**Background**

Welders, body repairers and joiners often hold parts together where a flange or rim stands between the edge and the joint. A plain screw clamp reaches over it, but it is slow and needs both hands. We want a locking C-clamp: a plier-type hand clamp with deep C-shaped arms and swivelling pads, which stays shut by itself. It sells at a middle price to trade users, who expect years of service.

**Goals**

- Lock on work of any thickness from 0 to 45 mm, and keep its setting from one job to the next.
- Hold 2,000 N at the pads without lasting bend, and stay locked when the work is pried.
- Close and release with one hand. Releasing at full force should take no more than 100 N from the fingers, and the jaws should then open by themselves.
- Reach 30 mm in from an edge, measured to the pad centre, at any thickness. On thin sheet it must also clear a flange 20 mm high.
- Lie flat on parallel faces over the whole range. Each pad should rock 25° either way for wedge-shaped work.

**Constraints**

- 100,000 a year.
- No longer than 200 mm when shut on thin work.
- Pads must enter a slot 26 mm wide.
- Mass up to 350 g.
- Used in damp, dusty workshops near welding, with only an occasional drop of oil. Bare rust on the frame or jaws is not acceptable.
- The setting is changed with the fingers; a common hand tool may add pressure.
- We are a hand-tool maker with machining, press work, assembly and welding in house. Regular suppliers offer castings, forgings, mouldings, wire parts, cold-headed parts, sintered parts, heat treatment, coatings and standard hardware.

## Design

## What 2,000 N does inside a plier

The pads sit about 60 mm ahead of the main pivot, far enough for the 30 mm reach plus the frame's own depth. At 2,000 N they put 2,000 × 60.2 mm = 120 N·m on the moving jaw. Something behind the pivot must hold that moment with no hand on the tool.

A toggle does this. I place the pivots as follows, with x running rearward from the main rivet and y toward the fixed jaw:

| Point | x, y (mm) |
|---|---|
| Main rivet | 0, 0 |
| Heel rivet, jaw to moving handle | −4.5, −24 |
| Knee rivet, moving handle to link | 14.5, −14.2 |
| Link's tail, shut | 50.4, 2.2 |

The line from heel to tail passes 19.7 mm from the main rivet, so the toggle carries 120 / 0.0197 = 6.1 kN. Of this, 5.5 kN runs along the adjusting screw and 2.6 kN presses sideways on the fixed handle. The main rivet takes 7.1 kN, the vector sum of the heel and pad forces. At a 50 mm gap the toggle force falls to about 4.4 kN, so the shut position governs the rivets and link.

## Choices that shape the tool

| Question | Chosen | Alternative | Why the alternative loses |
|---|---|---|---|
| Closing | Toggle plier | Screw clamp | At a 1.27 mm pitch, 45 mm takes 35 turns |
| Setting the gap | Screw behind the link | Notches for the tail | 22.5 mm of tail travel gives 50 mm of gap, so a 2 mm notch jumps 4.4 mm; the force can't be tuned |
| Release | Lever inside the moving handle | Pull the handles apart | 6.1 kN × 1.0 mm / 75 mm = 81 N outward before friction, with little to grip |
| Arms | Hardened forgings, 6 mm thick | Unhardened steel of 350 MPa yield | The 12.9 mm section would need 16.4 mm with no margin |

## Locking past centre and getting out again

The knee stops 2.7° past straight. Its centre is then 0.66 mm beyond the heel–tail line, and the toggle has shortened by less than 0.02 mm, so almost no clamping is lost. The work's reaction pushes the knee further onto its stop, and prying the jaws only presses it harder.

The stop is the release lever. The link lands on the lever's shoulder, and the lever's tail lies on the floor of the moving handle. The stop carries about 6.1 kN × 0.66 mm / 18 mm = 220 N. Lifting the tail, 64 mm from the lever's rivet, pries the link with a shoulder about 5 mm from it. I estimate 50 N at the tail with oiled pivots at full clamping, and 80 N with dry ones.

An extension spring between the jaw and a lug in the fixed handle then opens the jaws. Its rate is 1.0 N/mm. It pulls 15 N when shut and about 3.5 N when locked at the widest gap. The same pull keeps the link's tail against the screw.

## A track for the sliding tail

The tail is round, with a 3.6 mm radius, and slides under the flat roof of the fixed handle. A 2.5 × 8 mm spring pin crosses it. The handle widens there to a barrel 8.6 mm wide inside, with lips turned in below. The pin rides above the lips and can't enter the 6.4 mm channel ahead, so the link stays in the tool when the handle is open.

The screw is 1/4-20 UNC. Its lead angle is about 4° (1.27 / (π × 5.5)), so friction holds the setting. At 50 mm the screw still fills the whole bush. The handle's formed end is too thin and too open to tap, so the thread gets its own bush.

## Arms that act as the spring

Clamping force comes from the flex of the two arms. The fixed jaw's worst section lies just below its upper bend: 2,000 N × 47 mm = 94 N·m on 12.9 × 6 mm, or about 570 MPa. With the bend's curvature and the rounded edges I estimate 840 MPa, which steel at 48 HRC carries.

The fixed handle is the tighter case. The sideways 2.6 kN, 30 mm behind the section, gives 80 N·m. The wide setting gives nearly the same moment, because the smaller force acts further back. I estimate 580 MPa at the cheeks' edges and 730 MPa beside the main rivet, against a core yield of about 850 MPa. That sets the sheet at 2.5 mm; the moving handle gets 2 mm.

## Pads that can't fall on their rims

At 50 mm the jaws stand 51° apart, so the pads must tilt 21° and 30° inward. A pad hanging past about 36° to the work would land on its rim. Corners on the jaw tips therefore stop the feet at 28° and 31° inward. They also stop them at 11° and 6° outward, and that costs some wedge-shaped work. Before release the corners must be cut back to allow the brief's rock, 25° outward and 21 + 25 = 46° and 30 + 25 = 55° inward, and a light spring must then keep each pad off its rim. The model still has the uncut corners and lacks these springs. The strength of the slimmer tips has to be tested.

## Materials and processes at 100,000 a year

| Piece | Material | Process | What it asks of the shape |
|---|---|---|---|
| Fixed handle | 16MnCr5, 2.5 mm | Blank, press, pierce, close, weld, harden | One thickness, round corners |
| Moving handle | 16MnCr5, 2 mm | Blank, press, pierce, carbonitride | Gently curved back, no undercut |
| Jaws | 42CrMo4 | Drop forge, coin, drill, harden | 6° draft from the middle plane, 1 mm edges |
| Bush | 16MnCr5 | Cold form, weld, then tap | Plain steps |
| Link | C45, 5 mm | Blank, drill, harden, tumble | Round corners |
| Release lever | C45, 1.5 mm | Blank, press, pierce, harden | Round back that nests in the handle |
| Pads | DC01, 2 mm | Lance, blank, fold, drill, carbonitride | Open folds, with legs to carry the load |
| Screw | 23MnB4 | Head, roll, harden, blacken | Thread run-out under the head |
| Rivets | 16MnCr5 | Head, toughen, set at assembly | Shoulder and softer tenon |
| Spring | Spring wire, 0.6 mm | Coil and hook | Always stretched when fitted |

The spring pin is bought to ISO 8752. Jaws, handles, bush, link, lever, pads and rivets are nickel plated.

## Building it

1. Stand the fixed jaw in the handle's slot, turn in the lips and stake the cheeks into the jaw's pockets.
2. Weld the jaw and bush, tap the bush, then harden and plate the frame as one.
3. Put the link's tail through the slot. Drive its pin through the 3.2 mm hole in one cheek.
4. Rivet in the moving jaw and hook up the spring.
5. Rivet the lever into the moving handle, then the handle to jaw and link.
6. Rivet on the pads, run in the screw and oil the joints.

Each rivet has a shoulder that holds its fork 6.4 mm apart while the tenon is set, so the 6 mm jaws stay free.

## Check against the brief

| Target | Verdict |
|---|---|
| 0 to 45 mm | Met: 0 to 50 mm |
| Keeps its setting | Met by the 4° lead angle, against a friction angle of about 6.6° in an oiled thread (friction 0.1); vibration to be tested |
| 2,000 N without lasting bend | To be tested; estimated margin 1.2 beside the main rivet |
| Stays locked when pried | Met: 2.7° past centre |
| Closes and releases with one hand | To be tested; the handles open wide at the shut setting |
| Setting by finger or hand tool | Met: knurled ring and 11 mm hexagon on the screw |
| Release within 100 N | To be tested; estimated 50 to 80 N |
| Opens by itself | To be tested with dry pivots |
| 30 mm reach | Met: about 36 mm at the widest gap, more when shut |
| 20 mm flange | Met: over 25 mm clear on either side, 30 mm in from the pad centre |
| Flat on parallel faces | Met over the whole range: at 45 mm the pads tilt 18° and 27° inward, and can go to 28° and 31° |
| Pads rock 25° each way | Missed: when shut, 11° and 6° outward, 28° and 31° inward; at 50 mm only 7° and 1° further inward |
| 200 mm long | Met: 175 mm |
| 26 mm slot | Met: 22.9 mm over the pads |
| 350 g | Met: 300 g |
| No bare rust on frame or jaws | To be tested |
| Middle price | Not costed |
| Years of service | Not shown: fatigue of the jaws, the fixed handle and its welds has to be worked out, then proved by repeated clamping at 2,000 N |

Three more weak spots stay open. A full lift of the lever turns the knee about 15°, and dry pivots need an estimated 13°; if they stick on test, the lever's shoulder must be reshaped to turn the knee further. The screw comes right out if it is turned well past the widest gap, so its end needs a stop, which isn't in the model yet. The joints have no seals, so they depend on oil; a wear test in damp, dust and weld spatter, with only an occasional drop, must show whether they need seals.

design.py (build123d, millimetres) builds the pieces and their assembly, and ends with product, the parts list, where each made piece names the folder of its shop programs. Its other words: bodies: what moves as one, the first standing still; joins: how the copies of a body hold; joints: a tree, each at 0 in the pose drawn; after: joints that move first; holds_by: the pair that keeps a setting, or hand, or load; stops: copies that meet at the end of a range; loops: pins that close a linkage; springs: their two ends; order: each copy with the way it comes from, and how far; show: about six seconds of the product at work; stands: false if it is held, hung or bolted down; set: formed after fitting; yearly: how many are made in a year; spec: the ratings, loads, sizes and flows of such a product.

FILE: design.py
"""Locking C-clamp with swivel pads, 150 mm class, lying on its side, locked, with the pads together.

Jaws, handles, link and lever are drawn about the main rivet: x along the screw, y toward the fixed jaw, z across.
Outlines are lists of corners (x, y, radius).
"""
from math import sqrt

from build123d import *


# Linkage
MAIN = Vector(0, 0)
HEEL = Vector(-4.5, -24)
KNEE = Vector(14.5, -14.2)
FULCRUM = Vector(29, -15.4)
AXIS_Y = 2.2
SHEET = 2
FRAME_T = 2.5  # the fixed handle's sheet
JAW_T = 6
GAP = JAW_T + 0.4
WIDTH, FRAME_W = GAP + 2 * SHEET, GAP + 2 * FRAME_T

# Shouldered rivets: shank, tenon, head diameter, head height and cheek
RIVET = (5, 4, 6.8, 1.8, SHEET)
MAIN_RIVET = (5.5, 4.5, 6.8, 1.8, FRAME_T)
SMALL_RIVET = (3, 2.4, 5, 1.3, SHEET)
SET_D, SET_H = 1.4, 0.35  # the set head, in tenon diameters
SEAT_PLAY, RUN_PLAY = 0.1, 0.2  # of the holes in the cheeks, and in the piece that turns
HOLE, MAIN_HOLE, SMALL_HOLE = (size[0] + RUN_PLAY for size in (RIVET, MAIN_RIVET, SMALL_RIVET))

# Adjusting screw and its bush, 1/4-20 UNC
THREAD, PITCH = 6.35, 1.27
SCREW_X = 96
SCREW_L = 42
NECK_D, NECK_L = 5.5, 2
TIP_D = 4.6
RING_D, RING_L = 12.8, 3.2
KNURL_TEETH, KNURL_DEPTH, KNURL_ANGLE = 36, 0.25, 30
HEX_AF, HEX_D, HEX_L = 11, 12, 4.2
BUSH_D, BUSH_L = 9.5, 7.7  # a piece of its own, as the handle's rolled end can't be tapped
COLLAR_D, COLLAR_L = 11, 1.7
MOUTH_D = 6.8

# Pads
PADS = Vector(-60.5, 1.6)
PAD_LEAN = 4.5
PAD_GAP = 0.1  # between the faces, before the screw is turned in to grip
PAD_L, PAD_H = 21.5, 10.3
EAR_W, EAR_TOP = 12, 15
FOLD_R = 1  # the hem can't be shut flat
HEM_Y = 8.45
LEG_W, LEG_H = 2, SHEET + 3 * FOLD_R  # each ear stands on the foot with two legs, which take the load past the hem
PAD_UP = Vector(0, 1).rotate(Axis.Z, PAD_LEAN)
UPPER_PIVOT, LOWER_PIVOT = (PADS + PAD_UP * side * (PAD_H + PAD_GAP / 2) for side in (1, -1))

# Jaws
DRAFT, JAW_EDGE = 6, 1
ROOT_X = 3.5
# The tips, from the pad's rivet (inward, toward the pad): two corners stop the pad before it can stand on its rim
# The inner of them stands a little past the ear, so that play and forging tolerance can't let the foot by
UPPER_TIP, LOWER_TIP = ([(*tuple(pivot + Vector(s, side * h).rotate(Axis.Z, PAD_LEAN))[:2], r) for s, h, r in [(9.1, 2.8, 2.5), *stops]]
                        for pivot, side, stops in ((UPPER_PIVOT, -1, [(7.4, 5.6, 1.5), (-6.8, 7.7, 1.5)]), (LOWER_PIVOT, 1, [(7.4, 5.4, 1.5), (-6.8, 8.2, 1.5)])))
FIXED_JAW = [*UPPER_TIP, (-67, 20, 30), (-67.5, 39, 9), (-21.2, 50.1, 14), (-4, 27, 60), (5.1, 13, 1.5), (ROOT_X, 11.3, 1.5),
             (ROOT_X, 6.9, 1.5), (-3, 6.9, 6), (-13.9, -2.2, 1.5), (-15.5, 5, 4),  # root
             (-12.6, 10.6, 7), (-24.7, 36, 9), (-58.5, 28.5, 7.5), (-58, 18.5, 10)]
LAND = [(-11.7, 11, 1), (2, 11, 1), (2, 8.3, 1), (-3.5, 8.3, 6), (-12.7, 0.5, 0.5), (-13.8, 5.3, 3)]  # where the root fills the handle's pocket
MOVING_JAW = [*LOWER_TIP, (-64, -16, 30), (-62, -36, 9.5), (-16, -42, 12), (-9, -29.5, 5),
              (0.5, -29, 5), (4, -11.5, 6), (2, -7, 3), (7.5, -0.5, 5), (0, 7.7, 5),  # heel and hub
              (-16.3, -5.8, 10), (-21, -28, 8), (-55.5, -24, 8), (-55.5, -14, 9)]
SPRING_HOLE, SPRING_HOLE_D = Vector(0.1, -13.5), 3.8
RECESS, RECESS_D = Vector(-1, -13), 9
WEB_T = 2.5

# Fixed handle: sections (x, top, bottom, width, upper and lower corner radius)
BACK_Y, END_X = 8.4, 79.5
OPEN_Y, LIP_Y = -17, -4.2  # the bottom where the channel is open, and where its lips turn in
FRONT = (OPEN_Y, FRAME_W)
POCKET = [(x, 11.4, *FRONT, 4.2, 5) for x in (-18, 2.5)]
# The barrel holds the link's pin; the narrow channel ahead of it is the pin's stop, and its flat roof the tail's track
BARREL = [(x, BACK_Y, LIP_Y, 13.6, 4.8, 6) for x in (47.8, 75.5)]
GRIP = [(30, BACK_Y, *FRONT, 5, 5), (44.8, BACK_Y, -8.6, FRAME_W, 5, 5), *BARREL, (END_X, 7.95, -3.55, 11.5, 5.6, 5.6)]
NECK = [POCKET[-1], *((x, top, *FRONT, r, 5) for x, top, r in ((8, 10.6, 4.3), (13.5, 9.5, 4.6), (19, 8.7, 4.8), (24.5, 8.45, 4.95))), GRIP[0]]
CHEEK = [(-16.7, 13, 0), (-15.3, 2.5, 40), (-11, -11.8, 9), (8, -5.9, 30), (32, -3.6, 100), (49, -3.6, 10),
         (55, -4.6, 10), (69, -4.6, 3), (73.5, -1.2, 4), (END_X + 2.5, LIP_Y, 0), (END_X + 2.5, 13, 0)]
DIMPLE, DIMPLE_D, DIMPLE_DEPTH, DIMPLE_DRAFT = Vector(-10.6, 6.1), 4.5, 0.8, 20
ACCESS_D = 3.2  # in the lower cheek: the pin is driven through it once the link is in
LUG_X, LUG_W, LUG_L, LUG_R, LUG_ANGLE = 33.5, FRAME_T, 5.2, 1, 45

# Coined grips: a border and cross grooves
GROOVE_W, GROOVE_DEPTH, GROOVE_PITCH, GROOVE_MARGIN = 0.6, 0.25, 2, 1.7
FIXED_PANEL = [(30.7, 12, 0), (30.7, -1.5, 2.5), (48.5, -1.5, 2), (52.5, 2.8, 2), (75.3, 1.8, 2.5), (75.3, 12, 0)]
PANEL_DEPTH = 0.2  # the moving handle's border is a step
MOVING_PANEL = [(40.5, -33, 0), (40.5, -18.8, 2.5), (44.5, -15.4, 3), (57, -19.3, 60), (69.1, -24.6, 2.5), (69.1, -33, 0)]

# Moving handle and release lever: the line of the back, and the side
HANDLE_BACK, HANDLE_R = [(-20, -39.1, 5), (32.3, -19, 86), (95, -33, 5)], 4
WEB_X, HANDLE_TIP, LEVER_TIP = 1.8, 80, 93.4
HANDLE_SIDE = [(-12.3, -22, 5), (13.5, -8.3, 9), (34, -11, 90), (62, -19, 90), (80.3, -28.2, 1.2),
               (78.5, -32, 0), (4, -32, 0), (WEB_X, -28.5, 1.5), (-7.7, -29.7, 5)]
LEVER_W, LEVER_T, LEVER_R = GAP - 0.4, 1.5, 2.9
LEVER_BACK = [(15, -19.8, 3.5), (47.4, -19.8, 100), (105, -33.6, 3.5)]
# The lever bears on the link close behind its rivet and then rolls outward; its nose ends the lift
LEVER_SIDE = [(26.5, -22, 0), (25.4, -18.2, 1), (22.6, -18, 0.8), (25.8, -13.3, 3), (34, -10.35, 30),
              (37.8, -9.15, 1), (51, -13.6, 60), (89.5, -25.5, 8), (93.5, -29.8, 1), (92, -32, 0), (40, -32, 0)]

# Toggle link
LINK_T, LINK_EDGE = 5, 0.4
KNEE_R, TAIL_R = 4, 3.6
TAIL = Vector(SCREW_X - SCREW_L - TAIL_R, AXIS_Y)
EYE_ARC, EYE_FLANK, TAIL_ARC, TAIL_FLANK = 180, 8, 155, 2.5
RELIEF = [(26.3, -11.9, 4), (29.8, -10.7, 3), (31.7, -11.2, 2)]  # clears the lever's eye
PIN_D, PIN_L, PIN_WALL, PIN_SLIT = 2.5, 8, 0.5, 0.5  # ISO 8752 spring pin, squeezed from 2.8 to its hole
SLOT = LINK_T + 0.4

# Extension spring
WIRE, SPRING_D, COILS = 0.6, 4.6, 20
SPRING_FREE = 27
LUG_HOOK = Vector(38.6, 5.7)
JAW_HOOK = SPRING_HOLE + (LUG_HOOK - SPRING_HOLE).normalized()
SPRING_L = (LUG_HOOK - JAW_HOOK).length
FRONT_LEG, REAR_LEG, HOOK_TIP = 7.5, 6, 1.5

# Travel (degrees; the tail's in mm) and rating (N)
KNEE_OPEN, KNEE_SLACK, LEVER_LIFT = 84.8, 35, 36
UPPER_TILT, LOWER_TILT = (-11, 28.4), (-30.8, 5.7)
TAIL_IN, TAIL_OUT = 2.3, 22.5  # in, to squeeze thin work; out, to the widest gap
SCREW_IN, SCREW_OUT = (travel / PITCH * 360 for travel in (TAIL_IN, TAIL_OUT))
CLAMP_FORCE = 2000


def outline(corners):
    """The face inside the corners, each rounded to its radius."""
    with BuildSketch(mode=Mode.PRIVATE) as sketch:
        with BuildLine():
            FilletPolyline([c[:2] for c in corners], radius=[c[2] for c in corners], close=True)
        make_face()
    face = sketch.face()
    return face if face.normal_at().Z > 0 else -face


def drill(diameter, *centres):
    """Holes right across the piece that is being built."""
    return [Pos(c) * Cylinder(diameter / 2, 3 * WIDTH, mode=Mode.PRIVATE) for c in centres]


def seats(size, *centres):
    """A rivet's holes in a fork: the upper cheek takes its shank, the lower its tenon."""
    return [Pos(c) * Cylinder((diameter + SEAT_PLAY) / 2, WIDTH, align=(Align.CENTER, Align.CENTER, end), mode=Mode.PRIVATE)
            for c in centres for diameter, end in zip(size, (Align.MIN, Align.MAX))]


def dimples(width):
    """What the staking punches push in from both sides of this width."""
    with BuildPart(mode=Mode.PRIVATE) as pair:
        with BuildSketch(Plane.XY.offset(width / 2)), Locations(DIMPLE):
            Circle(DIMPLE_D / 2)
        extrude(amount=-DIMPLE_DEPTH, taper=DIMPLE_DRAFT)
        mirror(about=Plane.XY)
    return pair.part


def forging(corners):
    """A flat arm with draft from its middle plane and round edges."""
    with BuildPart(mode=Mode.PRIVATE) as arm:
        extrude(outline(corners), JAW_T / 2)
        draft(faces().sort_by(Axis.Z)[1:-1], Plane.XY, DRAFT)
        fillet(faces().sort_by(Axis.Z)[-1].edges(), JAW_EDGE)
        mirror(about=Plane.XY)
    return arm.part


def cross_grooves(panel):
    """The cross grooves of a grip, as prisms across the handle."""
    field = outline(panel)
    box = field.bounding_box()
    with BuildPart(mode=Mode.PRIVATE) as grooves:
        with BuildSketch():
            with Locations(box.center()), GridLocations(GROOVE_PITCH, 0, round(box.size.X / GROOVE_PITCH) - 1, 1):
                Rectangle(GROOVE_W, box.size.Y)
            offset(field, -GROOVE_MARGIN, mode=Mode.INTERSECT)
        extrude(amount=WIDTH, both=True)
    return grooves.part


def handle_form(inset, *stretches):
    """Stretches of the fixed handle's body, so much inside its outer face."""
    with BuildPart(mode=Mode.PRIVATE) as form:
        for rows in stretches:
            for x, top, bottom, width, upper, lower in rows:
                half, ends = width / 2 - inset, ((top - inset, upper - inset), (bottom + inset, lower - inset))
                with BuildSketch(Plane.YZ.offset(x)):
                    add(outline([(y, half, r) for y, r in ends] + [(y, -half, r) for y, r in reversed(ends)]))
            loft(ruled=rows is not NECK)
    return form.part


def channel_form(back, width, radius, inset):
    """The body of a channel with a curved back, so much inside its outer face."""
    with BuildPart(mode=Mode.PRIVATE) as form:
        with BuildSketch():
            add(outline([*back, (back[-1][0], 5, radius + 1), (back[0][0], 5, radius + 1)]))
            offset(amount=-inset)
        extrude(amount=width / 2 - inset, both=True)
        fillet(edges().filter_by(Plane.XY), radius - inset)
    return form.part


def round_tip(x, width):
    """What is left of a channel when its tip at x is trimmed round."""
    with BuildPart(mode=Mode.PRIVATE) as plan:
        with BuildSketch(Plane.XZ), Locations((x, 0)):
            SlotOverall(2 * x, width + 0.4, align=(Align.MAX, Align.CENTER))
        extrude(amount=x)
    return plan.part


def spring_lug():
    """The lug that is struck in from the handle's back, and the window that it leaves."""
    with BuildPart(mode=Mode.PRIVATE) as lug:
        with BuildSketch():
            with BuildLine():
                bend = JernArc((LUG_X, BACK_Y - FRAME_T / 2), (1, 0), LUG_R + FRAME_T / 2, -LUG_ANGLE)
                PolarLine(bend @ 1, LUG_L, -LUG_ANGLE)
            trace(line_width=FRAME_T)
        extrude(amount=LUG_W / 2, both=True)
    window = Box(bend.length + LUG_L, 3 * FRAME_T, LUG_W, align=(Align.MIN, Align.CENTER, Align.CENTER), mode=Mode.PRIVATE)
    return lug.part, Pos(LUG_X, BACK_Y) * window


def fixed_channel(grip, cheek):
    """The fixed handle before its rear is slotted for the link and its cheeks are staked."""
    lug, window = spring_lug()
    with BuildPart(mode=Mode.PRIVATE) as channel:
        add(handle_form(0, POCKET, NECK, grip))
        add(handle_form(FRAME_T, POCKET, NECK, grip), mode=Mode.SUBTRACT)
        extrude(outline(cheek), WIDTH, both=True, mode=Mode.INTERSECT)
        # Coined grip
        field = outline(FIXED_PANEL)
        border = extrude(field - offset(field, -GROOVE_W, mode=Mode.PRIVATE), WIDTH, both=True, mode=Mode.PRIVATE)
        add(border + cross_grooves(FIXED_PANEL) - handle_form(GROOVE_DEPTH, grip), mode=Mode.SUBTRACT)
        # Slot for the jaw's root, spring lug and holes
        with Locations((ROOT_X + 0.1, BACK_Y)):
            Box(END_X, WIDTH, GAP, align=(Align.MAX, Align.CENTER, Align.CENTER), mode=Mode.SUBTRACT)
        add(window, mode=Mode.SUBTRACT)
        add(lug)
        add(seats(MAIN_RIVET, MAIN), mode=Mode.SUBTRACT)
        with Locations(TAIL):
            Cylinder(ACCESS_D / 2, WIDTH, align=(Align.CENTER, Align.CENTER, Align.MAX), mode=Mode.SUBTRACT)
    return channel.part


def moving_grip():
    """The moving handle's outer form, with its sunk and grooved panel."""
    with BuildPart(mode=Mode.PRIVATE) as form:
        add(channel_form(HANDLE_BACK, WIDTH, HANDLE_R, 0))
        panel = extrude(outline(MOVING_PANEL), WIDTH, both=True, mode=Mode.PRIVATE)
        for marks, depth in ((panel, PANEL_DEPTH), (cross_grooves(MOVING_PANEL), PANEL_DEPTH + GROOVE_DEPTH)):
            add(marks - channel_form(HANDLE_BACK, WIDTH, HANDLE_R, depth), mode=Mode.SUBTRACT)
    return form.part


def make_fixed_jaw(holes=True):
    with BuildPart() as jaw:
        add(forging(FIXED_JAW))
        # The root's lands lie against the cheeks, which are staked into its pockets.
        with BuildSketch(Plane.XY.offset(GAP / 2)):
            add(outline(LAND))
        mirror(extrude(amount=-JAW_EDGE, taper=-DRAFT), Plane.XY)
        add(dimples(GAP), mode=Mode.SUBTRACT)
        if holes:
            add(drill(HOLE, UPPER_PIVOT), mode=Mode.SUBTRACT)
    return jaw.part


def make_moving_jaw(holes=True):
    with BuildPart() as jaw:
        add(forging(MOVING_JAW))
        with BuildPart(mode=Mode.PRIVATE) as recess:
            with BuildSketch(Plane.XY.offset(WEB_T / 2)):
                SlotCenterPoint(RECESS + (RECESS_D / 2, 0), RECESS, RECESS_D)
            extrude(amount=JAW_T / 2, taper=-25)
            fillet(faces().sort_by(Axis.Z)[0].edges(), JAW_EDGE)
            mirror(about=Plane.XY)
        add(recess.part, mode=Mode.SUBTRACT)
        if holes:
            add(drill(MAIN_HOLE, MAIN) + drill(HOLE, HEEL, LOWER_PIVOT) + drill(SPRING_HOLE_D, SPRING_HOLE), mode=Mode.SUBTRACT)
    return jaw.part


def make_fixed_handle():
    with BuildPart() as handle:
        add(fixed_channel(GRIP, CHEEK))
        # The lips leave a slot for the link; the cheeks are staked into the jaw's root.
        with Locations((END_X, AXIS_Y)):
            Box(END_X, WIDTH, SLOT, align=(Align.MAX, Align.MAX, Align.CENTER), mode=Mode.SUBTRACT)
        add(dimples(FRAME_W), mode=Mode.SUBTRACT)
        add(dimples(GAP))
    return handle.part


def make_moving_handle():
    with BuildPart() as handle:
        add(moving_grip())
        add(channel_form(HANDLE_BACK, WIDTH, HANDLE_R, SHEET), mode=Mode.SUBTRACT)
        extrude(outline(HANDLE_SIDE), WIDTH, both=True, mode=Mode.INTERSECT)
        add(round_tip(HANDLE_TIP, WIDTH), mode=Mode.INTERSECT)
        with Locations((WEB_X, HEEL.Y)):
            Box(2 * WIDTH, 2 * WIDTH, GAP, align=(Align.MAX, Align.CENTER, Align.CENTER), mode=Mode.SUBTRACT)
        add(seats(RIVET, HEEL, KNEE) + seats(SMALL_RIVET, FULCRUM), mode=Mode.SUBTRACT)
    return handle.part


def make_release_lever():
    with BuildPart() as lever:
        add(channel_form(LEVER_BACK, LEVER_W, LEVER_R, 0))
        add(channel_form(LEVER_BACK, LEVER_W, LEVER_R, LEVER_T), mode=Mode.SUBTRACT)
        extrude(outline(LEVER_SIDE), WIDTH, both=True, mode=Mode.INTERSECT)
        add(round_tip(LEVER_TIP, LEVER_W), mode=Mode.INTERSECT)
        add(drill(SMALL_HOLE, FULCRUM), mode=Mode.SUBTRACT)
    return lever.part


def link_side():
    """The link's outline: a bar between the knee's eye and the round tail."""
    with BuildSketch(mode=Mode.PRIVATE) as side:
        with BuildLine():
            back = Line(*(centre + radius * (TAIL - KNEE).normalized().rotate(Axis.Z, 90) for centre, radius in ((TAIL, TAIL_R), (KNEE, KNEE_R))))
            eye = JernArc(back @ 1, back % 1, KNEE_R, EYE_ARC)
            end = JernArc(back @ 0, -(back % 0), TAIL_R, -TAIL_ARC)
            FilletPolyline(eye @ 1, eye @ 1 + eye % 1 * EYE_FLANK, *(c[:2] for c in RELIEF), end @ 1 + end % 1 * TAIL_FLANK, end @ 1,
                           radius=[SHEET, *(c[2] for c in RELIEF), SHEET])
        make_face()
    return side.face()


def make_link():
    with BuildPart() as link:
        extrude(link_side(), LINK_T / 2, both=True)
        fillet(edges().filter_by(Plane.XY), LINK_EDGE)
        add(drill(HOLE, KNEE) + drill(PIN_D, TAIL), mode=Mode.SUBTRACT)
    return link.part


def pad_foot():
    """The round foot, with the roots of both ears."""
    with BuildSketch(mode=Mode.PRIVATE) as foot:
        SlotOverall(PAD_L, 2 * (HEM_Y - FOLD_R))
        Rectangle(EAR_W, 2 * HEM_Y)
        fillet(vertices().group_by(lambda v: abs(v.Y))[-2], FOLD_R)
    return foot.sketch


def make_pad():
    """Face on z = 0; each ear is folded back over the foot and then stood up."""
    with BuildPart() as pad:
        with BuildSketch(Plane.YZ):
            with BuildLine():
                hem = JernArc((HEM_Y, SHEET / 2), (1, 0), FOLD_R + SHEET / 2, 180)
                flat = PolarLine(hem @ 1, HEM_Y - WIDTH / 2 - FOLD_R, 180)
                bend = JernArc(flat @ 1, (-1, 0), FOLD_R + SHEET / 2, -90)
                PolarLine(bend @ 1, EAR_TOP, 90)
            trace(line_width=SHEET)
        extrude(amount=EAR_W / 2, both=True)
        # The legs are lanced from the fold's edges and stay in the ear's plane.
        with Locations((0, GAP / 2, SHEET)), GridLocations(EAR_W - LEG_W, 0, 2, 1):
            Box(LEG_W, HEM_Y - GAP / 2, LEG_H, align=(Align.CENTER, Align.MIN, Align.MIN), mode=Mode.SUBTRACT)
            Box(LEG_W, SHEET, LEG_H, align=(Align.CENTER, Align.MIN, Align.MIN))
        with BuildSketch(Plane.XZ):
            SlotOverall(2 * EAR_TOP, EAR_W, rotation=90)
        extrude(amount=PAD_L, both=True, mode=Mode.INTERSECT)
        mirror(about=Plane.XZ)
        extrude(pad_foot(), SHEET, dir=(0, 0, 1))
        add([Plane.XZ * hole for hole in seats(RIVET, (0, PAD_H))], mode=Mode.SUBTRACT)
    return pad.part


def screw_body(shank):
    """The screw's round form; the head stands on z = 0."""
    with BuildPart(mode=Mode.PRIVATE) as body:
        with BuildSketch(Plane.XZ):
            add(outline([(0, -SCREW_L, 0), (TIP_D / 2, -SCREW_L, 0), (shank / 2, (shank - TIP_D) / 2 - SCREW_L, 0), (shank / 2, -NECK_L, 0),
                         (NECK_D / 2, -NECK_L, 0), (NECK_D / 2, 0, 0.4), (RING_D / 2, 0, 0.4), (RING_D / 2, RING_L, 0.3),
                         (HEX_D / 2, RING_L, 0), (HEX_D / 2, RING_L + HEX_L, 0.8), (0, RING_L + HEX_L, 0)]))
        revolve(axis=Axis.Z)
    return body.part


def make_screw(knurled=True):
    with BuildPart() as screw:
        add(screw_body(THREAD))
        with BuildSketch(Plane.XY.offset(RING_L)):
            Circle(RING_D)
            RegularPolygon(HEX_AF / 2, 6, major_radius=False, mode=Mode.SUBTRACT)
        extrude(amount=HEX_L, mode=Mode.SUBTRACT)
        if knurled:
            for hand in (1, -1):
                with Locations((0, 0, RING_L / 2)), PolarLocations(RING_D / 2 + KNURL_DEPTH, KNURL_TEETH):
                    Box(sqrt(8) * KNURL_DEPTH, sqrt(8) * KNURL_DEPTH, 1.5 * RING_L, rotation=(hand * KNURL_ANGLE, 0, 45), mode=Mode.SUBTRACT)
    return screw.part


def make_bush():
    """The collar, which butts on the handle's end, stands on z = 0."""
    with BuildPart() as bush:
        with BuildSketch(Plane.XZ):
            add(outline([(0, 0, 0), (COLLAR_D / 2, 0, 0), (COLLAR_D / 2, COLLAR_L / 2, 1), (BUSH_D / 2, COLLAR_L, 0.5), (BUSH_D / 2, BUSH_L, 0.4), (0, BUSH_L, 0)]))
        revolve(axis=Axis.Z)
        with Locations((0, 0, BUSH_L)):
            CounterSinkHole(THREAD / 2, MOUTH_D / 2, counter_sink_angle=90)
    return bush.part

def make_rivet(size=RIVET):
    """As set: the shoulder keeps the fork open, and the tenon fills the lower cheek under a second dome."""
    shank, tenon, head, height, cheek = size
    face, filled = GAP / 2 + cheek, (tenon + SEAT_PLAY) / 2
    with BuildPart() as rivet:
        with BuildSketch(Plane.XZ):
            with BuildLine():
                upper = TangentArc((0, face + height), (head / 2, face), tangent=(1, 0))
                lower = TangentArc((0, -face - SET_H * tenon), (SET_D * tenon / 2, -face), tangent=(1, 0))
                Polyline(upper @ 1, (shank / 2, face), (shank / 2, -GAP / 2), (filled, -GAP / 2), (filled, -face), lower @ 1)
                Line(lower @ 0, upper @ 0)
            make_face()
        revolve(axis=Axis.Z)
    return rivet.part

def make_tail_pin():
    with BuildPart() as pin:
        Cylinder(PIN_D / 2, PIN_L)
        chamfer(edges().filter_by(GeomType.CIRCLE), 0.35, 0.15, reference=faces().filter_by(GeomType.CYLINDER)[0])
        Hole(PIN_D / 2 - PIN_WALL)
        Box(PIN_D, PIN_SLIT, PIN_L, align=(Align.MAX, Align.CENTER, Align.CENTER), mode=Mode.SUBTRACT)
    return pin.part


def make_spring():
    """As fitted, along z from hook to hook."""
    r, length = (SPRING_D - WIRE) / 2, SPRING_L - FRONT_LEG - REAR_LEG
    with BuildPart() as spring:
        with BuildLine() as wire:
            coil = Helix(length / (COILS - 1 / 6), length, r, center=(0, 0, FRONT_LEG), mode=Mode.PRIVATE).rotate(Axis.Z, 30)
            add(coil)
            for end, way, z in ((0, -1, SPRING_D / 2), (1, 1, SPRING_L - SPRING_D / 2)):
                turn = Spline(coil @ end, (r, 0, (coil @ end).Z + way * 2 * WIRE), tangents=(coil % end * way, (0, 0, way)))
                leg = Line(turn @ 1, (r, 0, z))
                hook = TangentArc(leg @ 1, (-r, 0, z), tangent=leg % 1)
                tip = Line(hook @ 1, hook @ 1 + hook % 1 * HOOK_TIP)
        with BuildSketch(Plane(tip @ 1, z_dir=tip % 1)):
            Circle(WIRE / 2)
        sweep(path=wire.wire())
    return spring.part


MID_Z = HEM_Y + FOLD_R + SHEET
MID = Pos(0, 0, MID_Z)

if __name__ == "__main__":
    pad, rivet = make_pad(), make_rivet()
    assembly = Compound(children=[
        MID * make_fixed_handle(),  # Fixed handle-1
        MID * make_fixed_jaw(),  # Fixed jaw-1
        MID * Pos(END_X, AXIS_Y) * Rot(0, 90, 0) * make_bush(),  # Bush-1
        MID * make_moving_jaw(),  # Moving jaw-1
        MID * make_moving_handle(),  # Moving handle-1
        MID * make_release_lever(),  # Release lever-1
        MID * make_link(),  # Link-1
        MID * Pos(TAIL) * make_tail_pin(),  # Tail pin-1
        MID * Pos(SCREW_X, AXIS_Y) * Rot(0, 90, 0) * Rot(0, 0, -14) * make_screw(),  # Screw-1
        MID * Plane(JAW_HOOK, x_dir=(0, 0, 1), z_dir=LUG_HOOK - JAW_HOOK).location * make_spring(),  # Spring-1
        *[MID * Pos(PADS) * Rot(0, 0, PAD_LEAN + turn) * Pos(0, PAD_GAP / 2) * Rot(-90, 0, 0) * pad for turn in (0, 180)],  # Pad
        MID * Pos(MAIN) * make_rivet(MAIN_RIVET),  # Main rivet-1
        *[MID * Pos(centre) * rivet for centre in (HEEL, KNEE, UPPER_PIVOT, LOWER_PIVOT)],  # Rivet
        MID * Pos(FULCRUM) * make_rivet(SMALL_RIVET),  # Small rivet-1
    ])


def at(point):
    return [point.X, point.Y, MID_Z]


NICKEL, ACROSS = "nickel", [0, 0, 1]
product = {
    "name": "Locking C-clamp with swivel pads",
    "yearly": 100000,
    "pieces": {
        "Fixed handle": {"folder": "fixed_handle", "material": "case-hardening steel 16MnCr5", "finish": NICKEL, "set": True},
        "Fixed jaw": {"folder": "fixed_jaw", "material": "alloy steel 42CrMo4", "finish": NICKEL},
        "Bush": {"folder": "bush", "material": "case-hardening steel 16MnCr5", "finish": NICKEL},
        "Moving jaw": {"folder": "moving_jaw", "material": "alloy steel 42CrMo4", "finish": NICKEL},
        "Moving handle": {"folder": "moving_handle", "material": "case-hardening steel 16MnCr5", "finish": NICKEL},
        "Release lever": {"folder": "release_lever", "material": "steel C45", "finish": NICKEL},
        "Link": {"folder": "link", "material": "steel C45", "finish": NICKEL},
        "Tail pin": {"bought": "spring pin ISO 8752 2.5 x 8", "material": "spring steel", "finish": "blackened steel"},
        "Screw": {"folder": "screw", "material": "bolt steel 23MnB4", "finish": "blackened steel"},
        "Spring": {"folder": "spring", "material": "spring steel", "finish": "steel"},
        "Pad": {"folder": "pad", "material": "steel DC01", "finish": NICKEL},
        "Main rivet": {"folder": "main_rivet", "material": "case-hardening steel 16MnCr5", "finish": NICKEL, "set": True},
        "Rivet": {"folder": "rivet", "material": "case-hardening steel 16MnCr5", "finish": NICKEL, "set": True},
        "Small rivet": {"folder": "small_rivet", "material": "case-hardening steel 16MnCr5", "finish": NICKEL, "set": True},
    },
    "bodies": {
        "frame": ["Fixed handle-1", "Fixed jaw-1", "Bush-1", "Main rivet-1"],
        "jaw": ["Moving jaw-1"],
        "handle": ["Moving handle-1", "Rivet-1", "Rivet-2", "Small rivet-1"],
        "link": ["Link-1", "Tail pin-1"],
        "lever": ["Release lever-1"],
        "screw": ["Screw-1"],
        "upper pad": ["Pad-1", "Rivet-3"],
        "lower pad": ["Pad-2", "Rivet-4"],
    },
    "joins": [
        # Staked at the dimples, then arc welded with hardenable filler, throat 2: both sides of the slot, round the heel and down both cheeks' fronts
        ["Fixed jaw-1", "Fixed handle-1", "weld"],
        ["Bush-1", "Fixed handle-1", "weld"],  # on a mandrel: a TIG butt weld right through the handle's wall, backed by the collar
        ["Tail pin-1", "Link-1", "press"],
        ["Main rivet-1", "Fixed handle-1", "stake"],
        ["Rivet-1", "Moving handle-1", "stake"],
        ["Rivet-2", "Moving handle-1", "stake"],
        ["Small rivet-1", "Moving handle-1", "stake"],
        ["Rivet-3", "Pad-1", "stake"],
        ["Rivet-4", "Pad-2", "stake"],
    ],
    "joints": [
        {"name": "jaw", "type": "hinge", "on": "frame", "moves": "jaw", "at": at(MAIN), "axis": ACROSS},
        {"name": "tail", "type": "turn-slide", "on": "frame", "moves": "link", "at": at(TAIL), "axis": [1, 0, 0], "about": ACROSS},
        # At the widest setting the handle meets the jaw's heel sooner, at 36 degrees of the knee
        {"name": "knee", "type": "hinge", "on": "link", "moves": "handle", "at": at(KNEE), "axis": [0, 0, -1], "range": [0, KNEE_OPEN]},
        {"name": "release", "type": "hinge", "on": "handle", "moves": "lever", "at": at(FULCRUM), "axis": ACROSS, "range": [0, LEVER_LIFT], "after": {"knee": 20}, "holds_by": "hand"},
        # Turned on past the widest gap, the screw leaves the link and comes out; the link stays in the barrel
        {"name": "adjust", "type": "screw", "on": "frame", "moves": "screw", "at": at(TAIL), "axis": [1, 0, 0], "pitch": PITCH, "range": [-SCREW_IN, SCREW_OUT], "after": {"knee": KNEE_SLACK}},
        {"name": "upper pad", "type": "hinge", "on": "frame", "moves": "upper pad", "at": at(UPPER_PIVOT), "axis": ACROSS, "range": UPPER_TILT, "after": {"knee": KNEE_OPEN}, "holds_by": "load"},
        {"name": "lower pad", "type": "hinge", "on": "jaw", "moves": "lower pad", "at": at(LOWER_PIVOT), "axis": ACROSS, "range": LOWER_TILT, "after": {"knee": KNEE_OPEN}, "holds_by": "load"},
    ],
    "loops": [
        {"between": ["handle", "jaw"], "at": at(HEEL), "axis": ACROSS},
        {"between": ["link", "screw"], "type": "ball", "at": at(TAIL), "axis": [1, 0, 0]},  # no socket: load and spring press the round tail on the flat tip
    ],
    "stops": [
        {"joint": "knee", "at": 0, "between": ["Link-1", "Release lever-1"]},
        {"joint": "knee", "at": KNEE_OPEN, "between": ["Moving handle-1", "Moving jaw-1"]},
        {"joint": "adjust", "at": -SCREW_IN, "between": ["Tail pin-1", "Fixed handle-1"]},
        *[{"joint": "release", "at": end, "between": ["Release lever-1", "Moving handle-1"]} for end in (0, LEVER_LIFT)],
        *[{"joint": "upper pad", "at": end, "between": ["Pad-1", "Fixed jaw-1"]} for end in UPPER_TILT],
        *[{"joint": "lower pad", "at": end, "between": ["Pad-2", "Moving jaw-1"]} for end in LOWER_TILT],
    ],
    "springs": [{"copy": "Spring-1", "from": ["jaw", at(JAW_HOOK)], "to": ["frame", at(LUG_HOOK)]}],
    "order": [
        {"put": ["Fixed jaw-1"]},
        {"put": ["Fixed handle-1"], "from": [0, -1, 0], "travel": 20},
        {"put": ["Bush-1"], "from": [1, 0, 0], "travel": 15},
        {"put": ["Link-1"], "from": [0, -1, 0], "travel": 30},
        {"put": ["Tail pin-1"], "from": [0, 0, -1], "travel": 15},
        {"put": ["Moving jaw-1"], "from": [0, -1, 0], "travel": 30},
        {"put": ["Main rivet-1"], "from": ACROSS, "travel": 20},
        {"put": ["Spring-1"], "from": [0, -1, 0], "travel": 30},  # hooked in the jaw, then stretched over the lug with a rod
        {"group": "handle", "steps": [{"put": ["Moving handle-1"]}, {"put": ["Release lever-1"], "from": [0, 1, 0], "travel": 25},
                                      {"put": ["Small rivet-1"], "from": ACROSS, "travel": 20}]},
        {"put": ["@handle"], "from": [0.4, -1, 0], "travel": 30},
        {"put": ["Rivet-1", "Rivet-2"], "from": ACROSS, "travel": 20},
        {"put": ["Pad-1"], "path": [[0, -1.5, 0], [-25, -2, 0]]},
        {"put": ["Pad-2"], "path": [[-25, -2, 0]]},
        {"put": ["Rivet-3", "Rivet-4"], "from": ACROSS, "travel": 20},
        {"put": ["Screw-1"], "from": [1, 0, 0], "travel": 35},  # turned in by hand
    ],
    "show": [
        {"move": {"release": LEVER_LIFT, "knee": 15, "adjust": 0}, "seconds": 0.7},
        {"move": {"release": 0, "knee": 80}, "seconds": 1},
        {"move": {"upper pad": 25, "lower pad": -25}, "seconds": 0.6},
        {"move": {"adjust": 2880, "knee": 30, "upper pad": 8.5, "lower pad": -15}, "seconds": 1.3},
        {"move": {"knee": 0}, "seconds": 0.7},
        {"move": {"adjust": 0, "knee": 50, "upper pad": 0, "lower pad": 0}, "seconds": 1.2},
        {"move": {"knee": 0}, "seconds": 0.8},
    ],
    "stands": False,
    "spec": {
        "size": [175, 89, 23],
        "grams": 300,
        "work": [{"drive": "knee", "by": "hand", "out": "jaw", "travel": 33}],
        "loads": [{"on": "Pad-1", "newtons": CLAMP_FORCE, "way": list(PAD_UP), "at": at(PADS)}, {"on": "Pad-2", "newtons": CLAMP_FORCE, "way": list(-PAD_UP), "at": at(PADS)}],
    },
}
